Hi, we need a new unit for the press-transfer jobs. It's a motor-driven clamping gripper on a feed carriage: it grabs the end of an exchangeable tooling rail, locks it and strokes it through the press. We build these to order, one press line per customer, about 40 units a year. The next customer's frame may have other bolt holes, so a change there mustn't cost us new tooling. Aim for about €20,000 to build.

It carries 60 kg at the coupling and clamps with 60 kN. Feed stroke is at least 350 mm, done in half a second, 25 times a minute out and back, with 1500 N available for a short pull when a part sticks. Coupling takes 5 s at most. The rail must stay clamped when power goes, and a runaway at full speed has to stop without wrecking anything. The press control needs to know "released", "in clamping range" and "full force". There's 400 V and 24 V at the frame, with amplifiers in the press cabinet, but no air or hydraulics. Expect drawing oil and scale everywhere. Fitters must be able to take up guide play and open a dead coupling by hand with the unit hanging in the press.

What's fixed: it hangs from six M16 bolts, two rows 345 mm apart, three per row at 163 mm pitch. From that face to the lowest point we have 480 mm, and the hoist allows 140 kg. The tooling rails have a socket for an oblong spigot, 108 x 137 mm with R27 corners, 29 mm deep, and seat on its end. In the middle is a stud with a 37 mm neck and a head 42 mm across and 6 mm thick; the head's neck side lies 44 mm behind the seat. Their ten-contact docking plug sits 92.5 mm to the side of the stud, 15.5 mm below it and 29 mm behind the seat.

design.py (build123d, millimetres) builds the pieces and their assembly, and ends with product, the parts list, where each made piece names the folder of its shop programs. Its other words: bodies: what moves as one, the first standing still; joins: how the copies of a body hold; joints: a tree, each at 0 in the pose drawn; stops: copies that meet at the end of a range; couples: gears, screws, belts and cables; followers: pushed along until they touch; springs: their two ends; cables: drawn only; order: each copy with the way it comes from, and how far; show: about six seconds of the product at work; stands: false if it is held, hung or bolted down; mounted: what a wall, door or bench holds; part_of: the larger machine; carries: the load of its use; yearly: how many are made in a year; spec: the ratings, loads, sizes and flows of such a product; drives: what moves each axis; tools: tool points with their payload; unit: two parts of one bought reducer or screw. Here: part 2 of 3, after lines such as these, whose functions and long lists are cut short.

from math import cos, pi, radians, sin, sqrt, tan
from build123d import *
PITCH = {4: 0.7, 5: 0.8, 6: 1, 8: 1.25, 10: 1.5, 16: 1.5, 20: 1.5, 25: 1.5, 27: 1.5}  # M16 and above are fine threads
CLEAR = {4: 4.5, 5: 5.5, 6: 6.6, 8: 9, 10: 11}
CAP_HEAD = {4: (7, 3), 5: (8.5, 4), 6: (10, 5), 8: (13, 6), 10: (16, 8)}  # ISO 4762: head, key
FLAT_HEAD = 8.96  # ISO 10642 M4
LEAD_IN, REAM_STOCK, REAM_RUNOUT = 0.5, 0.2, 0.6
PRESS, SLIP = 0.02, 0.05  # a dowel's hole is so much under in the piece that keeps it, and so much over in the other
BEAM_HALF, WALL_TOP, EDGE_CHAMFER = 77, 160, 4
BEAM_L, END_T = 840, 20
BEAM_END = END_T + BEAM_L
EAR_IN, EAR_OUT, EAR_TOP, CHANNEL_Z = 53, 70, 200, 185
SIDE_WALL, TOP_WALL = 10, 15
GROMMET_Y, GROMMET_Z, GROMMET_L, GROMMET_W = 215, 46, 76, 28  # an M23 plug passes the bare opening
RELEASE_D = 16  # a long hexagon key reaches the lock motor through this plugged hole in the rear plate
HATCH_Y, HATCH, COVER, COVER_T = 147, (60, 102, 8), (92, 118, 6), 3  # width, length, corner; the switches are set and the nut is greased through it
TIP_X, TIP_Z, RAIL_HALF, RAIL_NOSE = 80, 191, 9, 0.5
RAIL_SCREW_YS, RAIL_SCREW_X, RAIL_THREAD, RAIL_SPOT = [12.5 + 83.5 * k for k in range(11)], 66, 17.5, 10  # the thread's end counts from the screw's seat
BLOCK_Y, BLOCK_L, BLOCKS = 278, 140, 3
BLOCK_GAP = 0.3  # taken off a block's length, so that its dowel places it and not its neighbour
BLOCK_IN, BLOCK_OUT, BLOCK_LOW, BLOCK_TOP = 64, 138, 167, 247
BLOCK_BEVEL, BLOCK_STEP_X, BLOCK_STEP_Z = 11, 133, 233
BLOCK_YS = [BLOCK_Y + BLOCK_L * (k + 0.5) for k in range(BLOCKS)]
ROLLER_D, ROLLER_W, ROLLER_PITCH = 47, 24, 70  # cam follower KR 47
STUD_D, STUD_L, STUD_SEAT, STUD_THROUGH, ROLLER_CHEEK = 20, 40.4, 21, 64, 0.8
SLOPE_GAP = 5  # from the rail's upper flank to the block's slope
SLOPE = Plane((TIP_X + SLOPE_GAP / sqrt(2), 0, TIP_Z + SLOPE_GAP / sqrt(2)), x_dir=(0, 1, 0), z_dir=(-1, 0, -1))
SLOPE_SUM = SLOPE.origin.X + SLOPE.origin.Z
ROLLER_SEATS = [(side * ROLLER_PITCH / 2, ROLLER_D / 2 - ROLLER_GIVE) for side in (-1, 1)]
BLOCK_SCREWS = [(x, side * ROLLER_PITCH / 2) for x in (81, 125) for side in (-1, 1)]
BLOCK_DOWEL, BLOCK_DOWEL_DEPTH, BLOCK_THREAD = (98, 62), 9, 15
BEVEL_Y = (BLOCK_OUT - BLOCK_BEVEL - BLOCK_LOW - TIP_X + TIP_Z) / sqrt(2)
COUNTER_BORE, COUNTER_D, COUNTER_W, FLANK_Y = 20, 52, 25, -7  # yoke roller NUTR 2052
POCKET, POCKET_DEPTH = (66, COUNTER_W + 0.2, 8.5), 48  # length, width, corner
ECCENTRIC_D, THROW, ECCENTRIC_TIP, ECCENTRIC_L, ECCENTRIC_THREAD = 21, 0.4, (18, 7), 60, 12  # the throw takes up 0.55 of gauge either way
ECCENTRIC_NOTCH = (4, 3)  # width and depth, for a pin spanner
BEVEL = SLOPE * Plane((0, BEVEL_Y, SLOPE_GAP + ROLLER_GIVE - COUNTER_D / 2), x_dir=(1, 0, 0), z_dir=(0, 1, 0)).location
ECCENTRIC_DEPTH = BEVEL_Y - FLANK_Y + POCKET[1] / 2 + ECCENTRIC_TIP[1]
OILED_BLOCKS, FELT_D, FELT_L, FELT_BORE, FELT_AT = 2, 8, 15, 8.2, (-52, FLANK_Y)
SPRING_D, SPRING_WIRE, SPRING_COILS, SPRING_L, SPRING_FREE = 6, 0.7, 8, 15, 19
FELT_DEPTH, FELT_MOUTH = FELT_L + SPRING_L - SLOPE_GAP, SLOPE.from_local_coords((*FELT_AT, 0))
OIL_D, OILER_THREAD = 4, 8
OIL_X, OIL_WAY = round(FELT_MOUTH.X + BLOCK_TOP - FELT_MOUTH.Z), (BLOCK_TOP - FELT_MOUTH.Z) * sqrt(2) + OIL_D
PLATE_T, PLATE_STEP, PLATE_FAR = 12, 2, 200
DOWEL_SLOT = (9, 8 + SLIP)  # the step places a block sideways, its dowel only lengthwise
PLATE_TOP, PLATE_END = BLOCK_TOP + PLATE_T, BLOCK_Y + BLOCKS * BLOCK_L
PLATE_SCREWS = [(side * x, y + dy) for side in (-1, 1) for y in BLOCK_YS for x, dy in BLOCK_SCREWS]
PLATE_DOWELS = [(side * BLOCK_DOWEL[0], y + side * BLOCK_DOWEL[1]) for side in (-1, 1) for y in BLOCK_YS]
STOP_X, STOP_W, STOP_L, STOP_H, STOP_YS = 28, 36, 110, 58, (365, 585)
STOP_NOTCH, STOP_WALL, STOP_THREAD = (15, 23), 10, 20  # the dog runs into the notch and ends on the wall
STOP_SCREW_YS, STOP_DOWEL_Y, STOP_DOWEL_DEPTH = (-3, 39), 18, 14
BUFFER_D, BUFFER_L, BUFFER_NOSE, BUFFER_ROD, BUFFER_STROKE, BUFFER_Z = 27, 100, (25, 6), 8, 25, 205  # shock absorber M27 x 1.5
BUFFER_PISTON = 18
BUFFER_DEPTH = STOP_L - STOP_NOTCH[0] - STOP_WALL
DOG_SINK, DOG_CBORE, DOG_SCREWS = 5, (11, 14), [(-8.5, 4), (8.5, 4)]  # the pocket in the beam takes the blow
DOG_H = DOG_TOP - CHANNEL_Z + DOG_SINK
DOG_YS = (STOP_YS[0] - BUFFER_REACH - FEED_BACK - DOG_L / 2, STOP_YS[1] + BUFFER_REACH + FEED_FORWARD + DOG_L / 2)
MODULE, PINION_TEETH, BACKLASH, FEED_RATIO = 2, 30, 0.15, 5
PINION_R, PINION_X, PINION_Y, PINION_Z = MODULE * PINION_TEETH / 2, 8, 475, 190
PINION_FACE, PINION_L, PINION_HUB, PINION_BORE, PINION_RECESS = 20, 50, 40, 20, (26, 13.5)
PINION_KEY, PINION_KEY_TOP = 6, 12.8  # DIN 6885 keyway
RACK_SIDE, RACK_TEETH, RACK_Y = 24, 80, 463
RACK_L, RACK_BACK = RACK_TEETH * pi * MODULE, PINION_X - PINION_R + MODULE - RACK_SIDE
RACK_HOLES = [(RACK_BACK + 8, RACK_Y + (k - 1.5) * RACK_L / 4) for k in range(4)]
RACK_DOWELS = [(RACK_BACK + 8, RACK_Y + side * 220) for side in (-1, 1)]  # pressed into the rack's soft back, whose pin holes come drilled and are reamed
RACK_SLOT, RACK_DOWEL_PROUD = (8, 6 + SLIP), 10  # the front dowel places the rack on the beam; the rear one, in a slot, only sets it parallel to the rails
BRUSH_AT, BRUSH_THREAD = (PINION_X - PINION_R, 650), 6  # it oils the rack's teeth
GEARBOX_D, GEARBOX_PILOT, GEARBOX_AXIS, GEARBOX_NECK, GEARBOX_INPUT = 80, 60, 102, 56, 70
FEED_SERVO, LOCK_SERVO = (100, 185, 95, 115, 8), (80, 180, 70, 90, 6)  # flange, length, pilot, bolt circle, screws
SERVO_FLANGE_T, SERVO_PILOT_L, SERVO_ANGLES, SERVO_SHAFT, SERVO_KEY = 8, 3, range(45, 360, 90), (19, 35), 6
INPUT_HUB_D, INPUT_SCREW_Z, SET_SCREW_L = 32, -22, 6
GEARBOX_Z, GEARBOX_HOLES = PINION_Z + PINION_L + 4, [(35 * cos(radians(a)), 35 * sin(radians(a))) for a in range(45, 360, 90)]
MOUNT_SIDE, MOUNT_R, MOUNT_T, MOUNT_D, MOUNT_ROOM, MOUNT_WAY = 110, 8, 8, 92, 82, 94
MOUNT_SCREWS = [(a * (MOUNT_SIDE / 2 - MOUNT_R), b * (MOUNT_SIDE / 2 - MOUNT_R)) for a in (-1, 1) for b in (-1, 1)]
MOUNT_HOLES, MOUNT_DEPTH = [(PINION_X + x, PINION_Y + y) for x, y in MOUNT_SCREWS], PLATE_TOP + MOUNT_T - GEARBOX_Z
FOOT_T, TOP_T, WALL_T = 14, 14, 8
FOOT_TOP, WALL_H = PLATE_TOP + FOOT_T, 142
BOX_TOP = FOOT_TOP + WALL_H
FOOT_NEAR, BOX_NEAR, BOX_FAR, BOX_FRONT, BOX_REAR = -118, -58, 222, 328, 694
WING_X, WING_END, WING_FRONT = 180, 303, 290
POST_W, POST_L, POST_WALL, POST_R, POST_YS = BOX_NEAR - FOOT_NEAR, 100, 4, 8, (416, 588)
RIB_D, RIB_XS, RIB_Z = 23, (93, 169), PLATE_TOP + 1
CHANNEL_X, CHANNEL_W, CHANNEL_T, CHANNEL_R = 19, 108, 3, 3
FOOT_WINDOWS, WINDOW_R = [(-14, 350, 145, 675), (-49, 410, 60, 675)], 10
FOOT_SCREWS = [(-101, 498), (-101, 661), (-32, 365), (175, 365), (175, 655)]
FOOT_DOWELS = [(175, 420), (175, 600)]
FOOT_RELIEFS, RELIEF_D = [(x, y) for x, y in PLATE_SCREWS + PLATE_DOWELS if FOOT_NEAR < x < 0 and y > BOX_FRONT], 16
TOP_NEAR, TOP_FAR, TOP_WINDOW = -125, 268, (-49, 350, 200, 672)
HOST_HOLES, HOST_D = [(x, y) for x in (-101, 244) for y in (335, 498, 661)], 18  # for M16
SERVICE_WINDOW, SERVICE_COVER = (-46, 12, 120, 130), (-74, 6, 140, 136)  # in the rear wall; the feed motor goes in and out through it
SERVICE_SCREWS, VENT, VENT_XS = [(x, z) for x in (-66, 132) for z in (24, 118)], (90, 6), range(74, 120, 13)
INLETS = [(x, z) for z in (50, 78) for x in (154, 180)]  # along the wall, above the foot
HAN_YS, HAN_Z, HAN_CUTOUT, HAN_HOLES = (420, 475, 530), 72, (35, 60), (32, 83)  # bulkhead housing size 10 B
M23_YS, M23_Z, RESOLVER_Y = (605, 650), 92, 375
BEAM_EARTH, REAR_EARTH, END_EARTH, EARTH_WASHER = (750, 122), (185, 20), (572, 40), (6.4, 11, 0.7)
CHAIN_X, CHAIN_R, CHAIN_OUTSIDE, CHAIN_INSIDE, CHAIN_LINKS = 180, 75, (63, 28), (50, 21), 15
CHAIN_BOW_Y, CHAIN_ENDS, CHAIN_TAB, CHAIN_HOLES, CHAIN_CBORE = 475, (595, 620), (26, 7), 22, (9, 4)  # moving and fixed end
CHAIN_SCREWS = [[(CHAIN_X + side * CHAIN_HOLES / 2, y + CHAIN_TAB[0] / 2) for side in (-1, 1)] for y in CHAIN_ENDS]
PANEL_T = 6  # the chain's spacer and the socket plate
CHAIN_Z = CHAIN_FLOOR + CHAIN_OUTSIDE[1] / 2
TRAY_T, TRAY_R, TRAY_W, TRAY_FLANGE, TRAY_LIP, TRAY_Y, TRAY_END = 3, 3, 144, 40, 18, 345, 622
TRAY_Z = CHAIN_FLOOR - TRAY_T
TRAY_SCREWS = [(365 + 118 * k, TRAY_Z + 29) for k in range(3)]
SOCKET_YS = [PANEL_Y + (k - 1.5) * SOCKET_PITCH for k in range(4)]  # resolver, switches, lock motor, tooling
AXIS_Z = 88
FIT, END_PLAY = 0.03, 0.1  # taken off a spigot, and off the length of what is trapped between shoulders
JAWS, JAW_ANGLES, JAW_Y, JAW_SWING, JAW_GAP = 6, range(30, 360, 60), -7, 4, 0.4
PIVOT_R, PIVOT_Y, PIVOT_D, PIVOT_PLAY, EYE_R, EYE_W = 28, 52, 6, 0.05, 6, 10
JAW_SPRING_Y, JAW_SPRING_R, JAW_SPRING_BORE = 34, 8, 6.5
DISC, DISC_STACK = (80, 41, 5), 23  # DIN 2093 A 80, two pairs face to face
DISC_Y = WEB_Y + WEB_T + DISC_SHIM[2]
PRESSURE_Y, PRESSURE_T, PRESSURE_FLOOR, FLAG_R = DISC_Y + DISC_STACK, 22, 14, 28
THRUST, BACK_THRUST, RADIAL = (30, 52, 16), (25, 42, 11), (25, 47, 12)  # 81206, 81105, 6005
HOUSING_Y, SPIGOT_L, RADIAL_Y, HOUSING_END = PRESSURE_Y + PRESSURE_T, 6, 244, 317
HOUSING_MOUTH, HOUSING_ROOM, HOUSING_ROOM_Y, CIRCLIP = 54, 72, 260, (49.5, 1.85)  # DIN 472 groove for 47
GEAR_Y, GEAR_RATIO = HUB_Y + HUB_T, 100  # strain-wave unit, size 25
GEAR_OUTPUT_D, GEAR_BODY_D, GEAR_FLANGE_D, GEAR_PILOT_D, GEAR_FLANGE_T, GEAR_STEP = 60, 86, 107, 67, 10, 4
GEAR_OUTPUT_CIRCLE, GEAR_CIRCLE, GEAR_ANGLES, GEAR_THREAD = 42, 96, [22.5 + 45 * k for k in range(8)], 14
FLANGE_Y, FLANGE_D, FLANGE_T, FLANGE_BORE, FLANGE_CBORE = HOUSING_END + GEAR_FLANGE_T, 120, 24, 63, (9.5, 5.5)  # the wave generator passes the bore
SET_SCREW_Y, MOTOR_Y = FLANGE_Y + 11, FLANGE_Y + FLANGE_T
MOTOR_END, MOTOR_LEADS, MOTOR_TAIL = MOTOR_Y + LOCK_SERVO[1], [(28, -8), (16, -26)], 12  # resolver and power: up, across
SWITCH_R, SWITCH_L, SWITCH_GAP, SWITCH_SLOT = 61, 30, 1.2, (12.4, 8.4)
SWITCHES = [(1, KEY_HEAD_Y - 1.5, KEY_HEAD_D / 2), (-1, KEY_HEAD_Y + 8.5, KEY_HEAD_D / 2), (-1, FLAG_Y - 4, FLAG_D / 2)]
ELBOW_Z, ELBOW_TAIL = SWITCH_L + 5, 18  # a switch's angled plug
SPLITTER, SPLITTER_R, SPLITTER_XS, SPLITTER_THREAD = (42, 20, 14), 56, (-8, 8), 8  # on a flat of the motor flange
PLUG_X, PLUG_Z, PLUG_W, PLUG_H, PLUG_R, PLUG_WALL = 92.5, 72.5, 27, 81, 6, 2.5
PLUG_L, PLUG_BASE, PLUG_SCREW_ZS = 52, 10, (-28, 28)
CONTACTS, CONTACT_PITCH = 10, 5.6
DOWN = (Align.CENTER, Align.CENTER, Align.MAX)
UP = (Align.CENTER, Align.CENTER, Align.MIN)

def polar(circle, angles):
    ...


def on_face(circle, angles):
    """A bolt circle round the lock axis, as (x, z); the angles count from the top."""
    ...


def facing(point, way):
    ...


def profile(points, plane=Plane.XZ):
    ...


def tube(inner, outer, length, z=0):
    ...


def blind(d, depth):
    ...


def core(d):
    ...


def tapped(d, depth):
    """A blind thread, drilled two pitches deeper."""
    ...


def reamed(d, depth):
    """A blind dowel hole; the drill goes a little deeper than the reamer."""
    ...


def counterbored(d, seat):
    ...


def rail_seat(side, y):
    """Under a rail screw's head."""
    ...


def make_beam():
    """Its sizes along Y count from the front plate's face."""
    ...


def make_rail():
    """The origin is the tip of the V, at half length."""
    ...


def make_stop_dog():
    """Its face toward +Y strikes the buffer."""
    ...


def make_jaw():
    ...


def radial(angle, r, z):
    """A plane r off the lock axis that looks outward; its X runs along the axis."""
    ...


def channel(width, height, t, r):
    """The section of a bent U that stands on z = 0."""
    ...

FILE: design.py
def make_chain_tray():
    """The origin is its outer corner on the beam's wall; its sizes along Y are the beam's."""
    with BuildPart() as tray:
        extrude(Pos(TRAY_W / 2, TRAY_Y, 0) * channel(TRAY_W, TRAY_FLANGE, TRAY_T, TRAY_R), TRAY_END - TRAY_Y, dir=(0, 1, 0))
        with Locations((TRAY_W / 2, TRAY_Y, TRAY_LIP)):
            Box(TRAY_W, TRAY_END, TRAY_FLANGE, align=Align.MIN, mode=Mode.SUBTRACT)
        with Locations(Plane.YZ), Locations(*[(y, z - TRAY_Z) for y, z in TRAY_SCREWS]):
            Hole(CLEAR[6] / 2)
        with Locations(*[(x - BEAM_HALF, y) for x, y in CHAIN_SCREWS[0]]):
            Hole(CLEAR[5] / 2)
    return tray.part


def make_chain_spacer():
    """It leaves the chain's upper run room for its camber."""
    with BuildPart() as spacer:
        with BuildSketch(), Locations((CHAIN_X, CHAIN_SCREWS[1][0][1])):
            RectangleRounded(2 * (PLATE_FAR - CHAIN_X), CHAIN_TAB[0], 3)
        extrude(amount=PANEL_T)
        with Locations(*CHAIN_SCREWS[1]):
            Hole(CLEAR[5] / 2)
    return spacer.part


# ---------------------------------------------------------------- guide

def block_outline():
    return [(BLOCK_IN, BLOCK_TOP), (BLOCK_IN, SLOPE_SUM - BLOCK_IN), (SLOPE_SUM - BLOCK_LOW, BLOCK_LOW), (BLOCK_OUT - BLOCK_BEVEL, BLOCK_LOW), (BLOCK_OUT, BLOCK_LOW + BLOCK_BEVEL),
            (BLOCK_OUT, BLOCK_STEP_Z), (BLOCK_STEP_X, BLOCK_STEP_Z), (BLOCK_STEP_X, BLOCK_TOP, LEAD_IN)]


def make_roller_block():
    """X and Z count from the beam's middle and underside."""
    with BuildPart() as block:
        extrude(profile(block_outline()), (BLOCK_L - BLOCK_GAP) / 2, both=True)
        for end in block.faces().filter_by(Axis.Y):
            chamfer(block.faces().sort_by_distance(end.center())[0].edges().filter_by(Axis.Z).group_by(Axis.X)[-1], 1)
        with Locations(SLOPE):
            with Locations(*ROLLER_SEATS):
                blind(STUD_D, STUD_THROUGH)
            with Locations(FELT_AT):
                blind(FELT_BORE, FELT_DEPTH)
                blind(OIL_D, OIL_WAY)
        with BuildSketch(SLOPE), Locations((0, FLANK_Y)):
            RectangleRounded(*POCKET)
        extrude(amount=-POCKET_DEPTH, mode=Mode.SUBTRACT)
        with Locations(BEVEL):
            blind(ECCENTRIC_D, BEVEL_Y - FLANK_Y)
            reamed(ECCENTRIC_TIP[0], ECCENTRIC_DEPTH - REAM_RUNOUT)
            tapped(8, ECCENTRIC_DEPTH + ECCENTRIC_THREAD)
        with Locations((0, 0, BLOCK_TOP)):
            with Locations(*BLOCK_SCREWS):
                tapped(8, BLOCK_THREAD)
            with Locations(BLOCK_DOWEL):
                reamed(8 - PRESS, BLOCK_DOWEL_DEPTH)
    return block.part


ECCENTRIC_SHOULDER = ECCENTRIC_TIP[1] + POCKET[1]
ECCENTRIC_PROFILE = [(CLEAR[8] / 2, 0), ((ECCENTRIC_TIP[0] - FIT) / 2, 0, 1), ((ECCENTRIC_TIP[0] - FIT) / 2, ECCENTRIC_TIP[1]), ((ECCENTRIC_D - FIT) / 2, ECCENTRIC_TIP[1]),
                     ((ECCENTRIC_D - FIT) / 2, ECCENTRIC_L, LEAD_IN), (CLEAR[8] / 2, ECCENTRIC_L)]


def make_eccentric():
    """It turns in the block on both its ends; a screw through it clamps it on the floor of its seat."""
    with BuildPart() as eccentric:
        revolve(profile(ECCENTRIC_PROFILE), Axis.Z)
        with BuildSketch():
            Circle(ECCENTRIC_D)
            with Locations((THROW, 0)):
                Circle((COUNTER_BORE - FIT) / 2, mode=Mode.SUBTRACT)
        extrude(amount=ECCENTRIC_SHOULDER, mode=Mode.SUBTRACT)
        with Locations((0, 0, ECCENTRIC_L)):
            Box(2 * ECCENTRIC_D, *ECCENTRIC_NOTCH, align=DOWN, mode=Mode.SUBTRACT)
    return eccentric.part


def make_felt():
    with BuildPart() as felt:
        Cylinder(FELT_D / 2, FELT_L, align=UP)
    return felt.part


def make_spring():
    with BuildPart() as spring:
        revolve(tube(SPRING_D - 2 * SPRING_WIRE, SPRING_D, SPRING_L), Axis.Z)
    return spring.part


STOP_HOLES = [(STOP_X, y + way * dy) for y, way in zip(STOP_YS, (1, -1)) for dy in STOP_SCREW_YS]
STOP_DOWELS = [(STOP_X, y + way * STOP_DOWEL_Y) for y, way in zip(STOP_YS, (1, -1))]
NEAR_OILS, FAR_OILS = ([(side * OIL_X, y + side * FELT_AT[0]) for y in BLOCK_YS[:OILED_BLOCKS]] for side in (-1, 1))
# where the carrier covers the plate, oil comes in from its edge: the nipple's place and thread, and the way's length
EDGE_OILS = [(facing((BRUSH_AT[0], PLATE_END, -PLATE_T / 2), (0, 1, 0)), 6, PLATE_END - BRUSH_AT[1] + OIL_D / 2),
             *[(facing((PLATE_FAR, y, -(PLATE_T + PLATE_STEP) / 2), (1, 0, 0)), 8, PLATE_FAR - x + OIL_D / 2) for x, y in FAR_OILS]]


def make_carrier_plate():
    """Z = 0 is its top; the two steps underneath locate the blocks."""
    low = -PLATE_T - PLATE_STEP
    with BuildPart() as plate:
        extrude(profile([(-BLOCK_OUT, 0), (-BLOCK_OUT, low), (-BLOCK_STEP_X, low), (-BLOCK_STEP_X, -PLATE_T), (BLOCK_STEP_X, -PLATE_T), (BLOCK_STEP_X, low), (PLATE_FAR, low), (PLATE_FAR, 0)],
                        Plane.XZ.offset(-BLOCK_Y)), PLATE_END - BLOCK_Y, dir=(0, 1, 0))
        for d, places in ((CLEAR[8], PLATE_SCREWS), (CLEAR[10], STOP_HOLES), (10 + SLIP, STOP_DOWELS), (10, FOOT_SCREWS), (10 - PRESS, FOOT_DOWELS), (6, MOUNT_HOLES + NEAR_OILS),
                          (5, CHAIN_SCREWS[1]), (MOUNT_WAY, [(PINION_X, PINION_Y)])):
            with Locations(*places):
                Hole(d / 2)
        with BuildSketch(), Locations(*PLATE_DOWELS):
            SlotOverall(*DOWEL_SLOT)
        extrude(amount=low, mode=Mode.SUBTRACT)
        for place, d, length in EDGE_OILS:
            with Locations(place):
                blind(d, OILER_THREAD)
                blind(core(d), length)
        with Locations(*[facing((x, y, -PLATE_T), (0, 0, -1)) for x, y in FAR_OILS]):
            blind(OIL_D, PLATE_T / 3)
        with Locations(facing((*BRUSH_AT, -PLATE_T), (0, 0, -1))):
            tapped(6, BRUSH_THREAD)
    return plate.part


BUFFER_MOUTH = facing((0, STOP_L / 2, BUFFER_Z - BLOCK_TOP), (0, 1, 0))


def make_stop_block():
    """The dog comes from -Y; the buffer is screwed in from +Y until its nose seats."""
    with BuildPart() as stop:
        Box(STOP_W, STOP_L, STOP_H, align=DOWN)
        with Locations((0, -STOP_L / 2, -STOP_H)):
            Box(STOP_W, *STOP_NOTCH, align=(Align.CENTER, Align.MIN, Align.MIN), mode=Mode.SUBTRACT)
        with Locations(BUFFER_MOUTH):
            blind(BUFFER_D, BUFFER_DEPTH - 2 * PITCH[BUFFER_D])
            blind(core(BUFFER_D), BUFFER_DEPTH)
            Hole((BUFFER_ROD + 1) / 2)
        with Locations(*[(0, y) for y in STOP_SCREW_YS]):
            tapped(10, STOP_THREAD)
        with Locations((0, STOP_DOWEL_Y)):
            reamed(10 - PRESS, STOP_DOWEL_DEPTH)
    return stop.part


def make_drive_mount():
    """Z = 0 is its top. It shifts 0.3 on its screws to set the backlash, and lifts out with gearbox and pinion."""
    with BuildPart() as mount:
        with BuildSketch():
            RectangleRounded(MOUNT_SIDE, MOUNT_SIDE, MOUNT_R)
        extrude(amount=-MOUNT_T)
        Cylinder(MOUNT_D / 2, MOUNT_DEPTH + MOUNT_T, align=DOWN)
        blind(MOUNT_ROOM, MOUNT_DEPTH)
        Hole(GEARBOX_PILOT / 2)
        with Locations(*MOUNT_SCREWS, *GEARBOX_HOLES):
            Hole(CLEAR[6] / 2)
    return mount.part


def pinion_section():
    base, tip, root = PINION_R * cos(radians(20)), PINION_R + MODULE, PINION_R - 1.25 * MODULE
    roll = lambda r: sqrt(r * r / base ** 2 - 1)
    involute = lambda r: roll(r) - Vector(1, roll(r)).get_angle(Vector(1, 0)) * pi / 180
    half = lambda r: (pi * MODULE / 2 - BACKLASH) / (2 * PINION_R) + involute(PINION_R) - involute(max(r, base))
    at = lambda r, turn: (r * cos(turn), r * sin(turn))
    radii = [base + (tip - base) * k / 4 for k in range(5)]
    with BuildSketch() as section:
        with BuildLine():
            for k in range(PINION_TEETH):
                mid, step = 2 * pi * k / PINION_TEETH, 2 * pi / PINION_TEETH
                for side in (-1, 1):
                    Spline([at(r, mid + side * half(r)) for r in radii])
                    Line(at(base, mid + side * half(base)), at(root, mid + side * (half(base) + 0.3 / root)))
                Line(at(tip, mid - half(tip)), at(tip, mid + half(tip)))
                Line(at(root, mid + half(base) + 0.3 / root), at(root, mid + step - half(base) - 0.3 / root))
        make_face()
    return section.sketch


PINION_PROFILE = [(PINION_RECESS[0] / 2, 0), (PINION_R + MODULE, 0), (PINION_R + MODULE, PINION_FACE), (PINION_HUB / 2, PINION_FACE, 1), (PINION_HUB / 2, PINION_L, 1),
                  (PINION_BORE / 2, PINION_L, LEAD_IN), (PINION_BORE / 2, PINION_RECESS[1]), (PINION_RECESS[0] / 2, PINION_RECESS[1])]


def make_pinion():
    with BuildPart() as pinion:
        revolve(profile(PINION_PROFILE), Axis.Z)
        extrude(pinion_section(), PINION_L, dir=(0, 0, 1), mode=Mode.INTERSECT)
        Box(PINION_KEY_TOP, PINION_KEY, PINION_L, align=(Align.MIN, Align.CENTER, Align.MIN), mode=Mode.SUBTRACT)
    return pinion.part


# ---------------------------------------------------------------- welded carrier: flat pieces are drawn in X and Y

def window(x0, y0, x1, y1):
    with Locations(((x0 + x1) / 2, (y0 + y1) / 2)):
        RectangleRounded(x1 - x0, y1 - y0, WINDOW_R, mode=Mode.SUBTRACT)


def make_carrier_foot():
    post = POST_YS[0] - POST_L / 2
    with BuildPart() as foot:
        with BuildSketch():
            Polygon((BOX_NEAR, BOX_FRONT), (WING_X, BOX_FRONT), (WING_X, WING_FRONT), (WING_END, WING_FRONT), (WING_END, PLATE_END), (FOOT_NEAR, PLATE_END), (FOOT_NEAR, post), (BOX_NEAR, post), align=None)
            for corners in FOOT_WINDOWS:
                window(*corners)
            with Locations((BLOCK_DOWEL[0], PLATE_END)):
                SlotOverall(2 * (BLOCK_L / 2 - BLOCK_DOWEL[1]) + 12, 12, rotation=90, mode=Mode.SUBTRACT)
        extrude(amount=FOOT_T)
        for d, places in ((RELIEF_D, FOOT_RELIEFS), (CLEAR[10], FOOT_SCREWS), (10 + SLIP, FOOT_DOWELS)):
            with Locations(*places):
                Hole(d / 2)
    return foot.part


def make_carrier_top():
    with BuildPart() as top:
        with BuildSketch():
            with Locations((TOP_NEAR, BOX_FRONT - RIB_D)):
                RectangleRounded(TOP_FAR - TOP_NEAR, PLATE_END - BOX_FRONT + RIB_D, 3, align=Align.MIN)
            window(*TOP_WINDOW)
        extrude(amount=TOP_T)
        with Locations(*HOST_HOLES):
            Hole(HOST_D / 2)
    return top.part


def wall(start, end, height=WALL_H):
    return profile([(start, 0), (end, 0), (end, height), (start, height)], Plane.XY)


def make_front_wall():
    with BuildPart() as front:
        extrude(wall(BOX_NEAR, BOX_FAR - WALL_T), WALL_T)
    return front.part


def make_side_wall():
    with BuildPart() as side:
        extrude(wall(BOX_FRONT + WALL_T, BOX_REAR - WALL_T), WALL_T)
    return side.part


REAR_THREADS = [(16, INLETS), (6, [REAR_EARTH]), (5, SERVICE_SCREWS)]


def make_rear_wall():
    with BuildPart() as rear:
        with BuildSketch():
            add(wall(FOOT_NEAR, BOX_FAR - WALL_T))
            window(*SERVICE_WINDOW)
        extrude(amount=WALL_T)
        for d, places in REAR_THREADS:
            with Locations(*places):
                Hole(d / 2)
    return rear.part


def make_service_cover():
    """The feed motor's tail stands out through it."""
    x0, z0, x1, z1 = SERVICE_COVER
    with BuildPart() as cover:
        with BuildSketch():
            with Locations((x0, z0)):
                RectangleRounded(x1 - x0, z1 - z0, COVER[2], align=Align.MIN)
            with Locations((PINION_X, GEARBOX_Z + GEARBOX_AXIS - FOOT_TOP)):
                RectangleRounded(FEED_SERVO[0] + 4, FEED_SERVO[0] + 4, WINDOW_R, mode=Mode.SUBTRACT)
            with Locations(*[(x, (z0 + z1) / 2) for x in VENT_XS]):
                SlotOverall(*VENT, rotation=90, mode=Mode.SUBTRACT)
        extrude(amount=COVER_T)
        with Locations(*SERVICE_SCREWS):
            Hole(CLEAR[5] / 2)
    return cover.part


HAN_SCREWS = [(y + a * HAN_HOLES[0] / 2, HAN_Z + b * HAN_HOLES[1] / 2) for y in HAN_YS for a in (-1, 1) for b in (-1, 1)]
M23_HOLES = [*[(y, M23_Z) for y in M23_YS], (RESOLVER_Y, HAN_Z)]


def make_end_wall():
    with BuildPart() as end:
        extrude(wall(BOX_FRONT, BOX_REAR), WALL_T)
        with BuildSketch(), Locations(*[(y, HAN_Z) for y in HAN_YS]):
            RectangleRounded(*HAN_CUTOUT, 4)
        extrude(amount=WALL_T, mode=Mode.SUBTRACT)
        with Locations(*HAN_SCREWS):
            Hole(4 / 2)
        with Locations(*M23_HOLES):
            Hole(20 / 2)
        with Locations(END_EARTH):
            Hole(6 / 2)
    return end.part


def make_rib():
    with BuildPart() as rib:
        extrude(wall(0, RIB_D, BOX_TOP - RIB_Z), WALL_T)
    return rib.part


def make_post():
    with BuildPart() as post:
        with BuildSketch():
            RectangleRounded(POST_W, POST_L, POST_R)
            RectangleRounded(POST_W - 2 * POST_WALL, POST_L - 2 * POST_WALL, POST_R - POST_WALL, mode=Mode.SUBTRACT)
        extrude(amount=WALL_H)
    return post.part


def make_front_channel():
    with BuildPart() as front:
        extrude(channel(CHANNEL_W, RIB_D, CHANNEL_T, CHANNEL_R), BOX_TOP - RIB_Z)
    return front.part


# ---------------------------------------------------------------- bought parts

M23_NOSE = [(11.5, 26), (9.5, 26), (9.5, 14), (0, 14)]  # the threaded end of an M23 socket


def turned(points):
    with BuildPart() as part:
        revolve(profile(points), Axis.Z)
    return part.part


def hexagon(af, z):
    with BuildSketch(Plane.XY.offset(z)) as sketch:
        RegularPolygon(af / 2, 6, major_radius=False)
    return sketch.sketch


def make_cap_screw(d, length):
    head, key = CAP_HEAD[d]
    with BuildPart() as screw:
        revolve(profile([(0, -length), (d / 2, -length, 0.5), (d / 2, 0), (head / 2, 0), (head / 2, d, d / 10), (0, d)]), Axis.Z)
        extrude(hexagon(key, d), -0.55 * d, mode=Mode.SUBTRACT)
    return screw.part

def make_flat_screw():
    with BuildPart() as screw:
        revolve(profile([(0, -12), (2, -12, 0.4), (2, -2.48), (FLAT_HEAD / 2, 0), (0, 0)]), Axis.Z)
        extrude(hexagon(2.5, 0), -1.8, mode=Mode.SUBTRACT)
    return screw.part


def make_set_screw():
    with BuildPart() as screw:
        revolve(profile([(0, -SET_SCREW_L), (2, -SET_SCREW_L, 0.5), (2, 0), (0, 0)]), Axis.Z)
        extrude(hexagon(2, 0), -2.3, mode=Mode.SUBTRACT)
    return screw.part


def make_dowel(d, length):
    return turned([(0, 0), (d / 2, 0, d / 10), (d / 2, length, d / 10), (0, length)])


def make_ring(inner, outer, length, z=0):
    """A bearing ring or washer, with its edges broken."""
    return turned([(inner / 2, z, 0.5), (outer / 2, z, 0.5), (outer / 2, z + length, 0.5), (inner / 2, z + length, 0.5)])


def make_o_ring(bore, cord):
    with BuildPart() as ring:
        Torus((bore + cord) / 2, cord / 2)
    return ring.part


def make_disc_spring():
    outer, inner, t = DISC
    cone = DISC_STACK / 2 - 2 * t
    return turned([(outer / 2, 0), (outer / 2, t), (inner / 2, t + cone), (inner / 2, cone)])


def make_circlip():
    with BuildPart() as clip:
        revolve(tube(RADIAL[1] - 5, CIRCLIP[0], 1.75), Axis.Z, 330)
    return clip.part


def make_roller_stud():
    cheek = ROLLER_CHEEK
    with BuildPart() as stud:
        revolve(profile([(0, -STUD_L), (STUD_D / 2, -STUD_L, 1), (STUD_D / 2, 0), (16, 0), (16, 3), (13, 3), (13, ROLLER_W + 2 * cheek - 3),
                         (16, ROLLER_W + 2 * cheek - 3), (16, ROLLER_W + 2 * cheek), (0, ROLLER_W + 2 * cheek)]), Axis.Z)
        extrude(hexagon(10, ROLLER_W + 2 * cheek), -6, mode=Mode.SUBTRACT)
    return stud.part


def make_roller():
    low, high, r = ROLLER_CHEEK, ROLLER_CHEEK + ROLLER_W, ROLLER_D / 2
    return turned([(16.05, low), (r, low, 0.8), (r, high, 0.8), (16.05, high), (16.05, high - 2.25), (13.02, high - 2.25), (13.02, low + 2.25), (16.05, low + 2.25)])


def make_oiler(d):
    with BuildPart() as nipple:
        revolve(profile([(0, -5.5), (d / 2, -5.5, 0.5), (d / 2, 3), (2.2, 4), (2.2, 6), (3.2, 7), (3.2, 8.5), (2, 10), (0, 10)]), Axis.Z)
        extrude(hexagon(d + 1, 0), 3)
        Hole(1)
    return nipple.part


def make_counter_ring():
    """The yoke roller's inner ring with its side plates; z = 0 is its middle."""
    half, bore = COUNTER_W / 2, COUNTER_BORE / 2
    return turned([(bore, -half, 0.6), (15, -half), (15, 3 - half), (13.5, 3 - half), (13.5, half - 3), (15, half - 3), (15, half), (bore, half, 0.6)])


def make_counter_roller():
    half, r = COUNTER_W / 2 - 0.5, COUNTER_D / 2
    return turned([(15.05, -half), (r, -half, 1), (r, half, 1), (15.05, half), (15.05, half - 2.55), (13.52, half - 2.55), (13.52, 2.55 - half), (15.05, 2.55 - half)])


def make_oil_brush():
    reach = BLOCK_TOP - CHANNEL_Z - RACK_SIDE
    with BuildPart() as brush:
        revolve(profile([(0, -4.5), (3, -4.5, 0.5), (3, 0), (4, 0), (4, reach - 14), (3.25, reach - 14), (3.25, reach), (0, reach)]), Axis.Z)
        extrude(hexagon(10, 0), 5)
        Hole(1)
    return brush.part


def make_buffer():
    """Z = 0 is its nose."""
    r, (nose, nose_l), rod, bore, floor = BUFFER_D / 2, BUFFER_NOSE, (BUFFER_ROD + SLIP) / 2, (BUFFER_PISTON + SLIP) / 2, -14 - BUFFER_STROKE
    with BuildPart() as case:
        revolve(profile([(0, 10 - BUFFER_L), (r, 10 - BUFFER_L, 0.5), (r, -nose_l), (nose / 2, -nose_l), (nose / 2, 0, 0.5), (rod, 0), (rod, -8), (bore, -8), (bore, floor), (0, floor)]), Axis.Z)
        extrude(hexagon(19, -BUFFER_L), 10)
    return case.part


def make_buffer_rod():
    return turned([(0, -14), (BUFFER_PISTON / 2, -14), (BUFFER_PISTON / 2, -8), (BUFFER_ROD / 2, -8), (BUFFER_ROD / 2, STOP_WALL + BUFFER_STROKE, 0.5), (0, STOP_WALL + BUFFER_STROKE)])


def make_blanking_plug():
    with BuildPart() as plug:
        revolve(profile([(0, -12), (RELEASE_D / 2, -12, 0.8), (RELEASE_D / 2, 0), (10.5, 0), (10.5, 3, 0.5), (0, 3)]), Axis.Z)
        extrude(hexagon(8, 3), -7, mode=Mode.SUBTRACT)
    return plug.part


def make_chain_end(seat):
    """The energy chain's end bracket; z = 0 is the face that it is screwed on by. Without a seat for screw heads it has threaded inserts."""
    (width, height), (tab_l, tab_t) = CHAIN_OUTSIDE, CHAIN_TAB
    with BuildPart() as end:
        Box(width, tab_l, height, align=UP)
        with Locations((0, 0, tab_t)):
            Box(CHAIN_INSIDE[0], tab_l, height, align=UP, mode=Mode.SUBTRACT)
            with GridLocations(CHAIN_HOLES, 0, 2, 1):
                if seat:
                    counterbored(5, seat)
                else:
                    Hole(5 / 2)
    return end.part


def make_rack():
    pitch, line, lean = pi * MODULE, PINION_X - PINION_R, tan(radians(20))
    with BuildPart() as rack:
        with Locations((RACK_BACK, RACK_Y)):
            Box(RACK_SIDE, RACK_L, RACK_SIDE, align=(Align.MIN, Align.CENTER, Align.MIN))
        with BuildSketch(), Locations(*[(line, RACK_Y + (k - RACK_TEETH / 2) * pitch) for k in range(RACK_TEETH + 1)]):
            Polygon(*[(x, side * (pitch / 4 + x * lean)) for x, side in ((-1.25 * MODULE, -1), (MODULE, -1), (MODULE, 1), (-1.25 * MODULE, 1))], align=None)
        extrude(amount=RACK_SIDE, mode=Mode.SUBTRACT)
        with Locations(*[(x, y, RACK_SIDE) for x, y in RACK_HOLES]):
            counterbored(6, (11, 7))
        with Locations(*RACK_DOWELS):
            Hole((6 - PRESS) / 2)
    return rack.part


GEARBOX_FACE = Plane((0, GEARBOX_INPUT, GEARBOX_AXIS), x_dir=(0, 0, 1), z_dir=(0, 1, 0))
GEARBOX_FLANGE_T, STUB_R = GEARBOX_INPUT - GEARBOX_NECK, 8


def make_feed_gearbox():
    """The origin is the middle of its output flange."""
    half = GEARBOX_D / 2
    with BuildPart() as box:
        revolve(profile([(0, -3), (GEARBOX_PILOT / 2, -3, LEAD_IN), (GEARBOX_PILOT / 2, 0), (half, 0), (half, GEARBOX_AXIS - half), (0, GEARBOX_AXIS - half)]), Axis.Z)
        for start, end, side in ((-half, half, GEARBOX_D), (half, GEARBOX_NECK, GEARBOX_D - 8), (GEARBOX_NECK, GEARBOX_INPUT, FEED_SERVO[0])):
            with BuildSketch(Plane.XZ.offset(-end)), Locations((0, GEARBOX_AXIS)):
                RectangleRounded(side, side, 6)
            extrude(amount=end - start)
        revolve(profile([(0, -3), (12.55, -3), (12.55, 9.95), (16.05, 9.95), (16.05, 40.05), (STUB_R + 1, 40.05), (STUB_R + 1, GEARBOX_AXIS), (0, GEARBOX_AXIS)]), Axis.Z, mode=Mode.SUBTRACT)
        with Locations(GEARBOX_FACE):
            blind(FEED_SERVO[2], SERVO_PILOT_L + 1)
            blind(INPUT_HUB_D + 4, SERVO_SHAFT[1] + 7.05)
            blind(2 * STUB_R + 0.1, GEARBOX_INPUT + 12)
            with Locations(*polar(FEED_SERVO[3], SERVO_ANGLES)):
                blind(FEED_SERVO[4], GEARBOX_FLANGE_T)
            with Locations(radial(0, half, INPUT_SCREW_Z)):
                blind(8, half)
        with Locations(*[facing((x, y, 0), (0, 0, -1)) for x, y in GEARBOX_HOLES]):
            blind(6, 12)
    return box.part


def keyed_bore(mouth, depth, screw):
    """A hub's bore for a servo's shaft, with its keyway and set screw; mouth and screw are heights."""
    with Locations((0, 0, mouth)):
        blind(SERVO_SHAFT[0], depth)
        Box(SERVO_SHAFT[0] / 2 + 2.8, SERVO_KEY, depth, align=(Align.MIN, Align.CENTER, Align.MAX), mode=Mode.SUBTRACT)
    with Locations(radial(90, INPUT_HUB_D / 2, screw)):
        blind(4, INPUT_HUB_D / 2)


def make_feed_input():
    """The gearbox's input shaft; z = 0 is the motor's flange."""
    mouth, back = -SERVO_PILOT_L - 3, -SERVO_SHAFT[1] - 7
    with BuildPart() as shaft:
        revolve(profile([(0, -GEARBOX_INPUT - 10), (STUB_R, -GEARBOX_INPUT - 10), (STUB_R, back), (INPUT_HUB_D / 2, back), (INPUT_HUB_D / 2, mouth, LEAD_IN), (0, mouth)]), Axis.Z)
        keyed_bore(mouth, SERVO_SHAFT[1] + mouth + 2, INPUT_SCREW_Z)
    return shaft.part


def servo_case(side, length, pilot, circle, screw):
    """Z = 0 is the flange's face; the corners are fluted for the screws."""
    with BuildPart() as case:
        with BuildSketch():
            RectangleRounded(side, side, 6)
        extrude(amount=length)
        with BuildSketch(Plane.XY.offset(SERVO_FLANGE_T)), GridLocations(side, side, 2, 2):
            flute = side - circle / sqrt(2) + CAP_HEAD[screw][0] + 2
            RectangleRounded(flute, flute, screw)
        extrude(amount=length, mode=Mode.SUBTRACT)
        revolve(profile([(0, -SERVO_PILOT_L), (pilot / 2, -SERVO_PILOT_L, LEAD_IN), (pilot / 2, 0), (0, 0)]), Axis.Z)
        revolve(profile([(0, -SERVO_PILOT_L), (10.05, -SERVO_PILOT_L), (10.05, 19.95), (side / 4 + 0.3, 19.95), (side / 4 + 0.3, length - 44.95), (7.55, length - 44.95), (7.55, length), (0, length)]),
                Axis.Z, mode=Mode.SUBTRACT)
        with Locations(*polar(circle, SERVO_ANGLES)):
            Hole(CLEAR[screw] / 2)
    return case.part


def servo_rotor(side, length, *flange):
    d, reach = SERVO_SHAFT
    with BuildPart() as rotor:
        revolve(profile([(0, -reach), (d / 2, -reach, LEAD_IN), (d / 2, -SERVO_PILOT_L), (10, -SERVO_PILOT_L), (10, 20), (side / 4, 20), (side / 4, length - 45), (7.5, length - 45),
                         (7.5, length - 2), (0, length - 2)]), Axis.Z)
        with BuildSketch(radial(0, 0, -reach / 2 - 3)):
            SlotOverall(22, SERVO_KEY)
        extrude(amount=d / 2 + 2.5)
    return rotor.part


SERVO_SOCKETS = [facing((FOOT_TOP + M23_Z - GEARBOX_Z - GEARBOX_AXIS, FEED_SERVO[0] / 2, y - PINION_Y - GEARBOX_INPUT), (0, 1, 0)) for y in M23_YS]


def make_feed_motor():
    with BuildPart() as motor:
        add(servo_case(*FEED_SERVO))
        with Locations((0, 0, FEED_SERVO[1])):
            Cylinder(8, 1.5, align=DOWN)
        with Locations(*SERVO_SOCKETS):
            add(turned([(0, 0), (11.5, 0), *M23_NOSE]))
    return motor.part


def make_feed_rotor():
    return servo_rotor(*FEED_SERVO)


FEED_SHOULDER, FEED_SHAFT_END = PINION_Z + PINION_L - GEARBOX_Z, PINION_Z + PINION_RECESS[1] + 0.5 - GEARBOX_Z


def make_feed_shaft():
    with BuildPart() as shaft:
        revolve(profile([(0, FEED_SHAFT_END), (PINION_BORE / 2, FEED_SHAFT_END, LEAD_IN), (PINION_BORE / 2, FEED_SHOULDER), (12.5, FEED_SHOULDER), (12.5, 10), (16, 10), (16, 40),
                         (STUB_R, 40), (STUB_R, GEARBOX_AXIS - STUB_R - 1), (0, GEARBOX_AXIS - STUB_R - 1)]), Axis.Z)
        with BuildSketch(radial(0, 0, (FEED_SHAFT_END + FEED_SHOULDER) / 2)):
            SlotOverall(28, PINION_KEY)
        extrude(amount=PINION_KEY_TOP - 0.3)
        with Locations(facing((0, 0, FEED_SHAFT_END), (0, 0, -1))):
            blind(8, 22)
    return shaft.part


def make_circular_spline():
    """The fixed part of the strain-wave unit; z = 0 is the output face."""
    flange, end = HOUSING_END - GEAR_Y, FLANGE_Y - GEAR_Y
    with BuildPart() as case:
        revolve(profile([(30.05, GEAR_STEP), (GEAR_BODY_D / 2, GEAR_STEP, LEAD_IN), (GEAR_BODY_D / 2, flange), (GEAR_FLANGE_D / 2, flange), (GEAR_FLANGE_D / 2, end), (GEAR_PILOT_D / 2, end),
                         (GEAR_PILOT_D / 2, end + GEAR_STEP, LEAD_IN), (31.3, end + GEAR_STEP), (31.3, 16.05), (35.05, 16.05), (35.05, 7.95), (30.05, 7.95)]), Axis.Z)
        with Locations(*polar(GEAR_CIRCLE, GEAR_ANGLES)):
            Hole(CLEAR[5] / 2)
    return case.part


def make_flexspline():
    end = FLANGE_Y - GEAR_Y + GEAR_STEP
    with BuildPart() as cup:
        revolve(profile([(10, 0), (GEAR_OUTPUT_D / 2, 0, LEAD_IN), (GEAR_OUTPUT_D / 2, 8), (35, 8), (35, 16), (31.25, 16), (31.25, end), (30.55, end), (30.55, 18), (10, 18)]), Axis.Z)
        with Locations(*[facing((x, y, 0), (0, 0, -1)) for x, y in polar(GEAR_OUTPUT_CIRCLE, GEAR_ANGLES)]):
            blind(8, 12)
    return cup.part


def make_wave_generator():
    end = FLANGE_Y - GEAR_Y + GEAR_STEP
    with BuildPart() as plug:
        revolve(profile([(0, end - 10), (30.5, end - 10), (30.5, end), (INPUT_HUB_D / 2, end), (INPUT_HUB_D / 2, end + 14, LEAD_IN), (0, end + 14)]), Axis.Z)
        keyed_bore(end + 14, 24, SET_SCREW_Y - GEAR_Y)
    return plug.part


def make_lock_motor():
    with BuildPart() as motor:
        add(servo_case(*LOCK_SERVO))
        with Locations(*[(up, x, LOCK_SERVO[1]) for up, x in MOTOR_LEADS]):
            Cylinder(7, MOTOR_TAIL, align=UP)
    return motor.part


def make_lock_rotor():
    """With the supply off and the brake freed or slipped, a key in its rear end winds the lock open."""
    with BuildPart() as rotor:
        add(servo_rotor(*LOCK_SERVO))
        extrude(hexagon(6, LOCK_SERVO[1]), -12, mode=Mode.SUBTRACT)
    return rotor.part


def make_switch():
    """Z = 0 is the sensing face."""
    return turned([(0, 0), (4, 0, 0.3), (4, SWITCH_L), (0, SWITCH_L)])


def make_switch_nut():
    with BuildPart() as nut:
        extrude(hexagon(13, 0), 4)
        Hole(4)
    return nut.part


def make_switch_plug():
    """Screwed onto its switch, whose origin it has; its tail points along X."""
    with BuildPart() as plug:
        revolve(profile([(4, SWITCH_L - 6), (5, SWITCH_L - 6), (5, ELBOW_Z + 5, 1), (0, ELBOW_Z + 5), (0, SWITCH_L), (4, SWITCH_L)]), Axis.Z)
        with BuildSketch(Plane.YZ), Locations((0, ELBOW_Z)):
            Circle(3.5)
        extrude(amount=ELBOW_TAIL)
    return plug.part


def make_splitter():
    with BuildPart() as splitter:
        with BuildSketch():
            RectangleRounded(*SPLITTER[:2], 3)
        extrude(amount=SPLITTER[2])
        with Locations(*[(x, 0) for x in SPLITTER_XS]):
            Hole(CLEAR[4] / 2)
    return splitter.part


def make_washer(inner, outer, t):
    with BuildPart() as washer:
        revolve(tube(inner, outer, t), Axis.Z)
    return washer.part


def make_gland():
    with BuildPart() as gland:
        revolve(profile([(0, -8), (8, -8), (8, 3.5), (7.6, 3.5), (7.6, 5.5), (9, 5.5), (9, 19), (7.6, 25), (0, 25)]), Axis.Z)
        extrude(hexagon(19, 0), 3.5)
        extrude(hexagon(19, 7), 10)
        Hole(5)
    return gland.part


def make_grommet():
    with BuildPart() as grommet:
        for z, height, lip in ((0, 2, 6), (-SIDE_WALL, SIDE_WALL, 0), (-SIDE_WALL - 2, 2, 4)):
            with BuildSketch(Plane.XY.offset(z)):
                SlotOverall(GROMMET_L + lip, GROMMET_W + lip)
                SlotOverall(GROMMET_L - 5, GROMMET_W - 5, mode=Mode.SUBTRACT)
            extrude(amount=height)
    return grommet.part


def make_connector_frame():
    """Z = 0 is its mouth, X is up; the two pegs guide the mating half."""
    with BuildPart() as frame:
        with BuildSketch():
            RectangleRounded(PLUG_H, PLUG_W, PLUG_R)
        extrude(amount=PLUG_L)
        with BuildSketch():
            RectangleRounded(PLUG_H - 2 * PLUG_WALL, PLUG_W - 2 * PLUG_WALL, PLUG_R - PLUG_WALL)
        extrude(amount=PLUG_L - PLUG_BASE, mode=Mode.SUBTRACT)
        with Locations(*[facing((side * PLUG_H / 2, 0, 8), (side, 0, 0)) for side in (-1, 1)]):
            Cylinder(3, 6.5, align=UP)
        with Locations((0, 0, PLUG_L)):
            blind(16, PLUG_BASE)
            with Locations(*[(z, 0) for z in PLUG_SCREW_ZS]):
                blind(5, PLUG_BASE)
    return frame.part


def contact_places():
    return GridLocations(CONTACT_PITCH, 0, CONTACTS, 1)


def make_connector_insert():
    with BuildPart() as insert:
        with BuildSketch(Plane.XY.offset(3)):
            RectangleRounded(PLUG_H - 2 * PLUG_WALL, PLUG_W - 2 * PLUG_WALL, PLUG_R - PLUG_WALL)
        extrude(amount=25)
        with Locations((0, 2.5, 3)):
            Box(CONTACTS * CONTACT_PITCH + 4, 15, 3, align=DOWN)
        with Locations((0, 5, 0)), contact_places():
            Box(2.6, 8, 20, align=UP, mode=Mode.SUBTRACT)
    return insert.part


def make_contact():
    with BuildPart() as contact:
        Box(2.6, 8, 21, align=UP)
        chamfer(contact.edges().group_by(Axis.Z)[0], 0.5)
    return contact.part


def make_han_socket():
    with BuildPart() as socket:
        for size, height in (((43, 93), 4), ((43, 73), 29), ((34, 57), -14)):
            with BuildSketch():
                RectangleRounded(*size, 4)
            extrude(amount=height)
        with Locations((0, 0, 29)), GridLocations(12, 7, 2, 5):
            blind(3, 12)
        with GridLocations(*HAN_HOLES, 2, 2):
            Hole(CLEAR[4] / 2)
    return socket.part


def make_m23_socket():
    with BuildPart() as socket:
        revolve(profile([(0, -10), (10, -10, 0.5), (10, 4), (11.5, 4), *M23_NOSE]), Axis.Z)
        extrude(hexagon(25, 0), 4)
    return socket.part


def make_feed_through():
    """It takes a plug on each side of the socket plate; z = 0 is the plate's outer face."""
    with BuildPart() as socket:
        revolve(profile([*[(r, -PANEL_T - z) for r, z in reversed(M23_NOSE)], (11.5, -PANEL_T), (12.5, -PANEL_T, 0.5), (12.5, 0), (11.5, 0), *M23_NOSE]), Axis.Z)
        extrude(hexagon(27, 0), 4)
    return socket.part


M23_END, LUG_END, LUG_AXIS = 70, 21, 3


def make_m23_plug():
    """Screwed onto its socket, whose origin it has; its tail clamps the cable."""
    return turned([(0, 14.2), (9.4, 14.2, 0.5), (9.4, 26), (11.5, 26), (11.5, 16), (13, 16, 0.5), (13, 36, 0.5), (11.5, 36), (11.5, 62), (8, M23_END), (4.5, M23_END), (4.5, 50), (0, 50)])


def make_lug():
    with BuildPart() as lug:
        Cylinder(5.5, 1, align=UP)
        Box(14, 4, 1, align=(Align.MIN, Align.CENTER, Align.MIN))
        with BuildSketch(Plane.YZ.offset(LUG_END)), Locations((0, LUG_AXIS)):
            Circle(LUG_AXIS)
            Circle(2, mode=Mode.SUBTRACT)
        extrude(amount=-10)
        Hole(3.2)
    return lug.part


# ---------------------------------------------------------------- places

AFT, FORE, ABOVE, BELOW, RIGHT, LEFT = [0, 1, 0], [0, -1, 0], [0, 0, 1], [0, 0, -1], [1, 0, 0], [-1, 0, 0]
FLIP = Rot(180, 0, 0)


def on_axis(y, x=0, z=AXIS_Z):
    return Plane((x, y, z), x_dir=ABOVE, z_dir=AFT).location


def round_axis(y, circle, angles, way):
    return [facing((x, y, z), way) for x, z in on_face(circle, angles)]


BLOCK_PLACES = [Pos(0, y, 0) * Rot(0, 0, turn) for turn in (180, 0) for y in BLOCK_YS]
SLOPES = [place * SLOPE.location for place in BLOCK_PLACES]
OILED = [k for k in range(2 * BLOCKS) if k % BLOCKS < OILED_BLOCKS]
ROLLER_PLACES = [slope * Pos(*seat) for slope in SLOPES for seat in ROLLER_SEATS]
ECCENTRICS = [place * BEVEL * Pos(0, 0, -ECCENTRIC_DEPTH) for place in BLOCK_PLACES]
COUNTER_PLACES = [place * Pos(THROW, 0, ECCENTRIC_SHOULDER - POCKET[1] / 2) for place in ECCENTRICS]
OILERS = [*[Pos(x, y, PLATE_TOP) for x, y in NEAR_OILS], *[Pos(0, 0, PLATE_TOP) * place for place, *_ in EDGE_OILS]]
JAW_PLACES = [on_axis(0) * Rot(0, 0, a) for a in JAW_ANGLES]
PIVOTS = [place * Pos(PIVOT_R, 0, PIVOT_Y) * Rot(90, 0, 0) for place in JAW_PLACES]
JAW_SPRINGS = [on_axis(0) * radial(a, JAW_SPRING_R, JAW_SPRING_Y).location for a in JAW_ANGLES]
DOG_PLACES = [Pos(STOP_X, y, CHANNEL_Z - DOG_SINK) * Rot(0, 0, turn) for y, turn in zip(DOG_YS, (0, 180))]
STOP_PLACES = [Pos(STOP_X, y, BLOCK_TOP) * Rot(0, 0, turn) for y, turn in zip(STOP_YS, (0, 180))]
BUFFER_PLACES = [place * BUFFER_MOUTH * Pos(0, 0, -BUFFER_DEPTH) * FLIP for place in STOP_PLACES]
RAIL_SEATS = [rail_seat(side, y) for side in (-1, 1) for y in RAIL_SCREW_YS]
DISC_PLACES = [on_axis(DISC_Y + k * DISC[2]) for k in (0, 1)] + [on_axis(PRESSURE_Y - k * DISC[2]) * FLIP for k in (1, 0)]
PINION_TURN = Rot(0, 0, 180 + (PINION_Y - RACK_Y) % (pi * MODULE) / PINION_R * 180 / pi)
END_WALL = Plane((BOX_FAR, 0, FOOT_TOP), x_dir=AFT, z_dir=RIGHT).location
REAR_FACE, DRIVE = BEAM_END + END_T, Pos(PINION_X, PINION_Y, GEARBOX_Z)
FEED_MOTOR = DRIVE * GEARBOX_FACE.location
FEED_ROTOR = FEED_MOTOR * Rot(0, 0, -90)
PANEL_X = BEAM_HALF + PANEL_T
BEAM_SOCKETS = [facing((PANEL_X, y, CHAIN_Z), RIGHT) for y in SOCKET_YS]
EARTHS = [Plane((BEAM_HALF, *BEAM_EARTH), x_dir=FORE, z_dir=RIGHT).location, Plane((REAR_EARTH[0], BOX_REAR, FOOT_TOP + REAR_EARTH[1]), x_dir=LEFT, z_dir=AFT).location,
          Plane((BOX_FAR - WALL_T, END_EARTH[0], FOOT_TOP + END_EARTH[1]), x_dir=FORE, z_dir=LEFT).location]
LUGS = [place * Pos(0, 0, EARTH_WASHER[2]) for place in EARTHS]
SET_SCREWS = [place * radial(90, SERVO_SHAFT[0] / 2 + SET_SCREW_L, z).location for place, z in ((on_axis(0), SET_SCREW_Y), (FEED_ROTOR, INPUT_SCREW_Z))]
SWITCH_Z, PLUG = AXIS_Z + SWITCH_R, on_axis(0, PLUG_X, PLUG_Z)
SWITCH_PLACES = [Plane((side * (flag + SWITCH_GAP), y, SWITCH_Z), x_dir=AFT, z_dir=(side, 0, 0)).location for side, y, flag in SWITCHES]
SPLITTER_Y, SPLITTER_Z = FLANGE_Y + FLANGE_T / 2, AXIS_Z + SPLITTER_R

if __name__ == "__main__":
    block, felt, spring, oiler, edge_oiler, stud, roller = make_roller_block(), make_felt(), make_spring(), make_oiler(6), make_oiler(8), make_roller_stud(), make_roller()
    eccentric, counter_ring, counter_roller, buffer, buffer_rod = make_eccentric(), make_counter_ring(), make_counter_roller(), make_buffer(), make_buffer_rod()
    rail, jaw, disc, gland, switch, switch_nut, elbow = make_rail(), make_jaw(), make_disc_spring(), make_gland(), make_switch(), make_switch_nut(), make_switch_plug()
    post, rib, stop, dog, han, m23, feed_through = make_post(), make_rib(), make_stop_block(), make_stop_dog(), make_han_socket(), make_m23_socket(), make_feed_through()
    flat_screw, set_screw, contact, plug, lug, earth_washer = make_flat_screw(), make_set_screw(), make_contact(), make_m23_plug(), make_lug(), make_washer(*EARTH_WASHER)
    screw = {size: make_cap_screw(*size) for size in ((4, 10), (4, 20), (5, 10), (5, 16), (5, 20), (5, 40), (6, 10), (6, 12), (6, 16), (6, 20), (6, 25), (6, 30), (6, 50),
                                                      (8, 20), (8, 25), (8, 30), (8, 45), (8, 70), (10, 25), (10, 30))}
    dowel = {size: make_dowel(*size) for size in ((6, 20), (6, 30), (6, 35), (8, 30), (8, 40), (10, 28))}
    assembly = Compound(children=[
        Pos(0, 0, PLATE_TOP) * make_carrier_plate(),  # Carrier plate-1
        Pos(0, 0, PLATE_TOP) * make_carrier_foot(),  # Carrier foot-1
        Pos(0, 0, BOX_TOP) * make_carrier_top(),  # Carrier top-1
        Pos(0, BOX_FRONT + WALL_T, FOOT_TOP) * Plane.XZ.location * make_front_wall(),  # Front wall-1
        Pos(0, BOX_REAR, FOOT_TOP) * Plane.XZ.location * make_rear_wall(),  # Rear wall-1
        Pos(BOX_NEAR, 0, FOOT_TOP) * Plane.YZ.location * make_side_wall(),  # Side wall-1
        END_WALL * Pos(0, 0, -WALL_T) * make_end_wall(),  # End wall-1
        *[Pos(FOOT_NEAR + POST_W / 2, y, FOOT_TOP) * post for y in POST_YS],  # Post
        *[Pos(x - WALL_T / 2, BOX_FRONT - RIB_D, RIB_Z) * Plane.YZ.location * rib for x in RIB_XS],  # Rib
        Pos(CHANNEL_X, BOX_FRONT - RIB_D, RIB_Z) * Rot(-90, 0, 0) * make_front_channel(),  # Front channel-1
        *[Pos(x, y, FOOT_TOP) * screw[10, 25] for x, y in FOOT_SCREWS],  # Foot screw
        *[Pos(x, y, BLOCK_TOP - PLATE_STEP) * dowel[10, 28] for x, y in FOOT_DOWELS],  # Foot dowel
        *[facing((x, BOX_REAR, FOOT_TOP + z), AFT) * gland for x, z in INLETS],  # Carrier gland
        END_WALL * Pos(HAN_YS[0], HAN_Z) * han,  # Switch socket-1
        END_WALL * Pos(HAN_YS[1], HAN_Z) * han,  # Lock motor socket-1
        END_WALL * Pos(HAN_YS[2], HAN_Z) * han,  # Tooling socket-1
        *[END_WALL * Pos(y, z, 4) * screw[4, 10] for y, z in HAN_SCREWS],  # Socket screw
        END_WALL * Pos(M23_YS[0], M23_Z) * m23,  # Servo power socket-1
        END_WALL * Pos(M23_YS[1], M23_Z) * m23,  # Encoder socket-1
        END_WALL * Pos(RESOLVER_Y, HAN_Z) * m23,  # Resolver socket-1
        Pos(0, BOX_REAR + COVER_T, FOOT_TOP) * Plane.XZ.location * make_service_cover(),  # Service cover-1
        *[facing((x, BOX_REAR + COVER_T, FOOT_TOP + z), AFT) * screw[5, 10] for x, z in SERVICE_SCREWS],  # Cover screw
        *[place * block for place in BLOCK_PLACES],  # Roller block
        *[Pos(x, y, PLATE_TOP) * screw[8, 25] for x, y in PLATE_SCREWS],  # Block screw
        *[Pos(x, y, BLOCK_TOP - BLOCK_DOWEL_DEPTH) * dowel[8, 30] for x, y in PLATE_DOWELS],  # Block dowel
        *[place * stud for place in ROLLER_PLACES],  # Roller stud
        *[place * roller for place in ROLLER_PLACES],  # Roller
        *[place * eccentric for place in ECCENTRICS],  # Eccentric
        *[place * Pos(0, 0, ECCENTRIC_L) * screw[8, 70] for place in ECCENTRICS],  # Eccentric screw
        *[place * counter_ring for place in COUNTER_PLACES],  # Counter ring
        *[place * counter_roller for place in COUNTER_PLACES],  # Counter roller
        *[SLOPES[k] * Pos(*FELT_AT, SLOPE_GAP - FELT_L) * felt for k in OILED],  # Felt
        *[SLOPES[k] * Pos(*FELT_AT, -FELT_DEPTH) * spring for k in OILED],  # Felt spring
        *[place * oiler for place in OILERS[:-OILED_BLOCKS]],  # Oiler
        *[place * edge_oiler for place in OILERS[-OILED_BLOCKS:]],  # Edge oiler
        facing((*BRUSH_AT, BLOCK_TOP), BELOW) * make_oil_brush(),  # Oil brush-1
        *[place * stop for place in STOP_PLACES],  # Stop block
        *[Pos(x, y, PLATE_TOP) * screw[10, 30] for x, y in STOP_HOLES],  # Stop screw
        *[Pos(x, y, BLOCK_TOP - STOP_DOWEL_DEPTH) * dowel[10, 28] for x, y in STOP_DOWELS],  # Stop dowel
        *[place * buffer for place in BUFFER_PLACES],  # Buffer
        *[place * buffer_rod for place in BUFFER_PLACES],  # Buffer rod
        DRIVE * Pos(0, 0, MOUNT_DEPTH) * make_drive_mount(),  # Drive mount-1

        *[Pos(x, y, PLATE_TOP + MOUNT_T) * screw[6, 16] for x, y in MOUNT_HOLES],  # Mount screw
        DRIVE * make_feed_gearbox(),  # Feed gearbox-1
        DRIVE * PINION_TURN * make_feed_shaft(),  # Feed shaft-1
        FEED_ROTOR * make_feed_input(),  # Feed input-1
        *[DRIVE * Pos(x, y, -MOUNT_T) * FLIP * screw[6, 16] for x, y in GEARBOX_HOLES],  # Gearbox screw
        FEED_MOTOR * make_feed_motor(),  # Feed motor-1
        FEED_ROTOR * make_feed_rotor(),  # Feed rotor-1
        *[FEED_MOTOR * Pos(x, y, SERVO_FLANGE_T) * screw[8, 20] for x, y in polar(FEED_SERVO[3], SERVO_ANGLES)],  # Servo screw
        *[FEED_MOTOR * place * plug for place in SERVO_SOCKETS],  # Servo plug
        Pos(PINION_X, PINION_Y, PINION_Z) * PINION_TURN * make_pinion(),  # Pinion-1
        Pos(PINION_X, PINION_Y, PINION_Z + PINION_RECESS[1]) * make_ring(8.4, 24, 2, -2),  # Pinion washer-1
        Pos(PINION_X, PINION_Y, PINION_Z + PINION_RECESS[1] - 2) * FLIP * screw[8, 20],  # Pinion screw-1
        Location() * make_beam(),  # Beam-1
        *[Pos(side * TIP_X, BEAM_END / 2, TIP_Z) * Rot(0, 0, 90 - side * 90) * rail for side in (-1, 1)],  # Rail
        *[place * screw[5, 16] for place in RAIL_SEATS],  # Rail screw
        Pos(0, 0, CHANNEL_Z) * make_rack(),  # Rack-1
        *[Pos(x, y, CHANNEL_Z + RACK_SIDE - 7) * screw[6, 30] for x, y in RACK_HOLES],  # Rack screw
        *[Pos(x, y, CHANNEL_Z - RACK_DOWEL_PROUD) * dowel[6, 20] for x, y in RACK_DOWELS],  # Rack dowel
        *[place * dog for place in DOG_PLACES],  # Stop dog
        *[place * Pos(x, y, DOG_H - DOG_CBORE[1]) * screw[6, 25] for place in DOG_PLACES for x, y in DOG_SCREWS],  # Dog screw
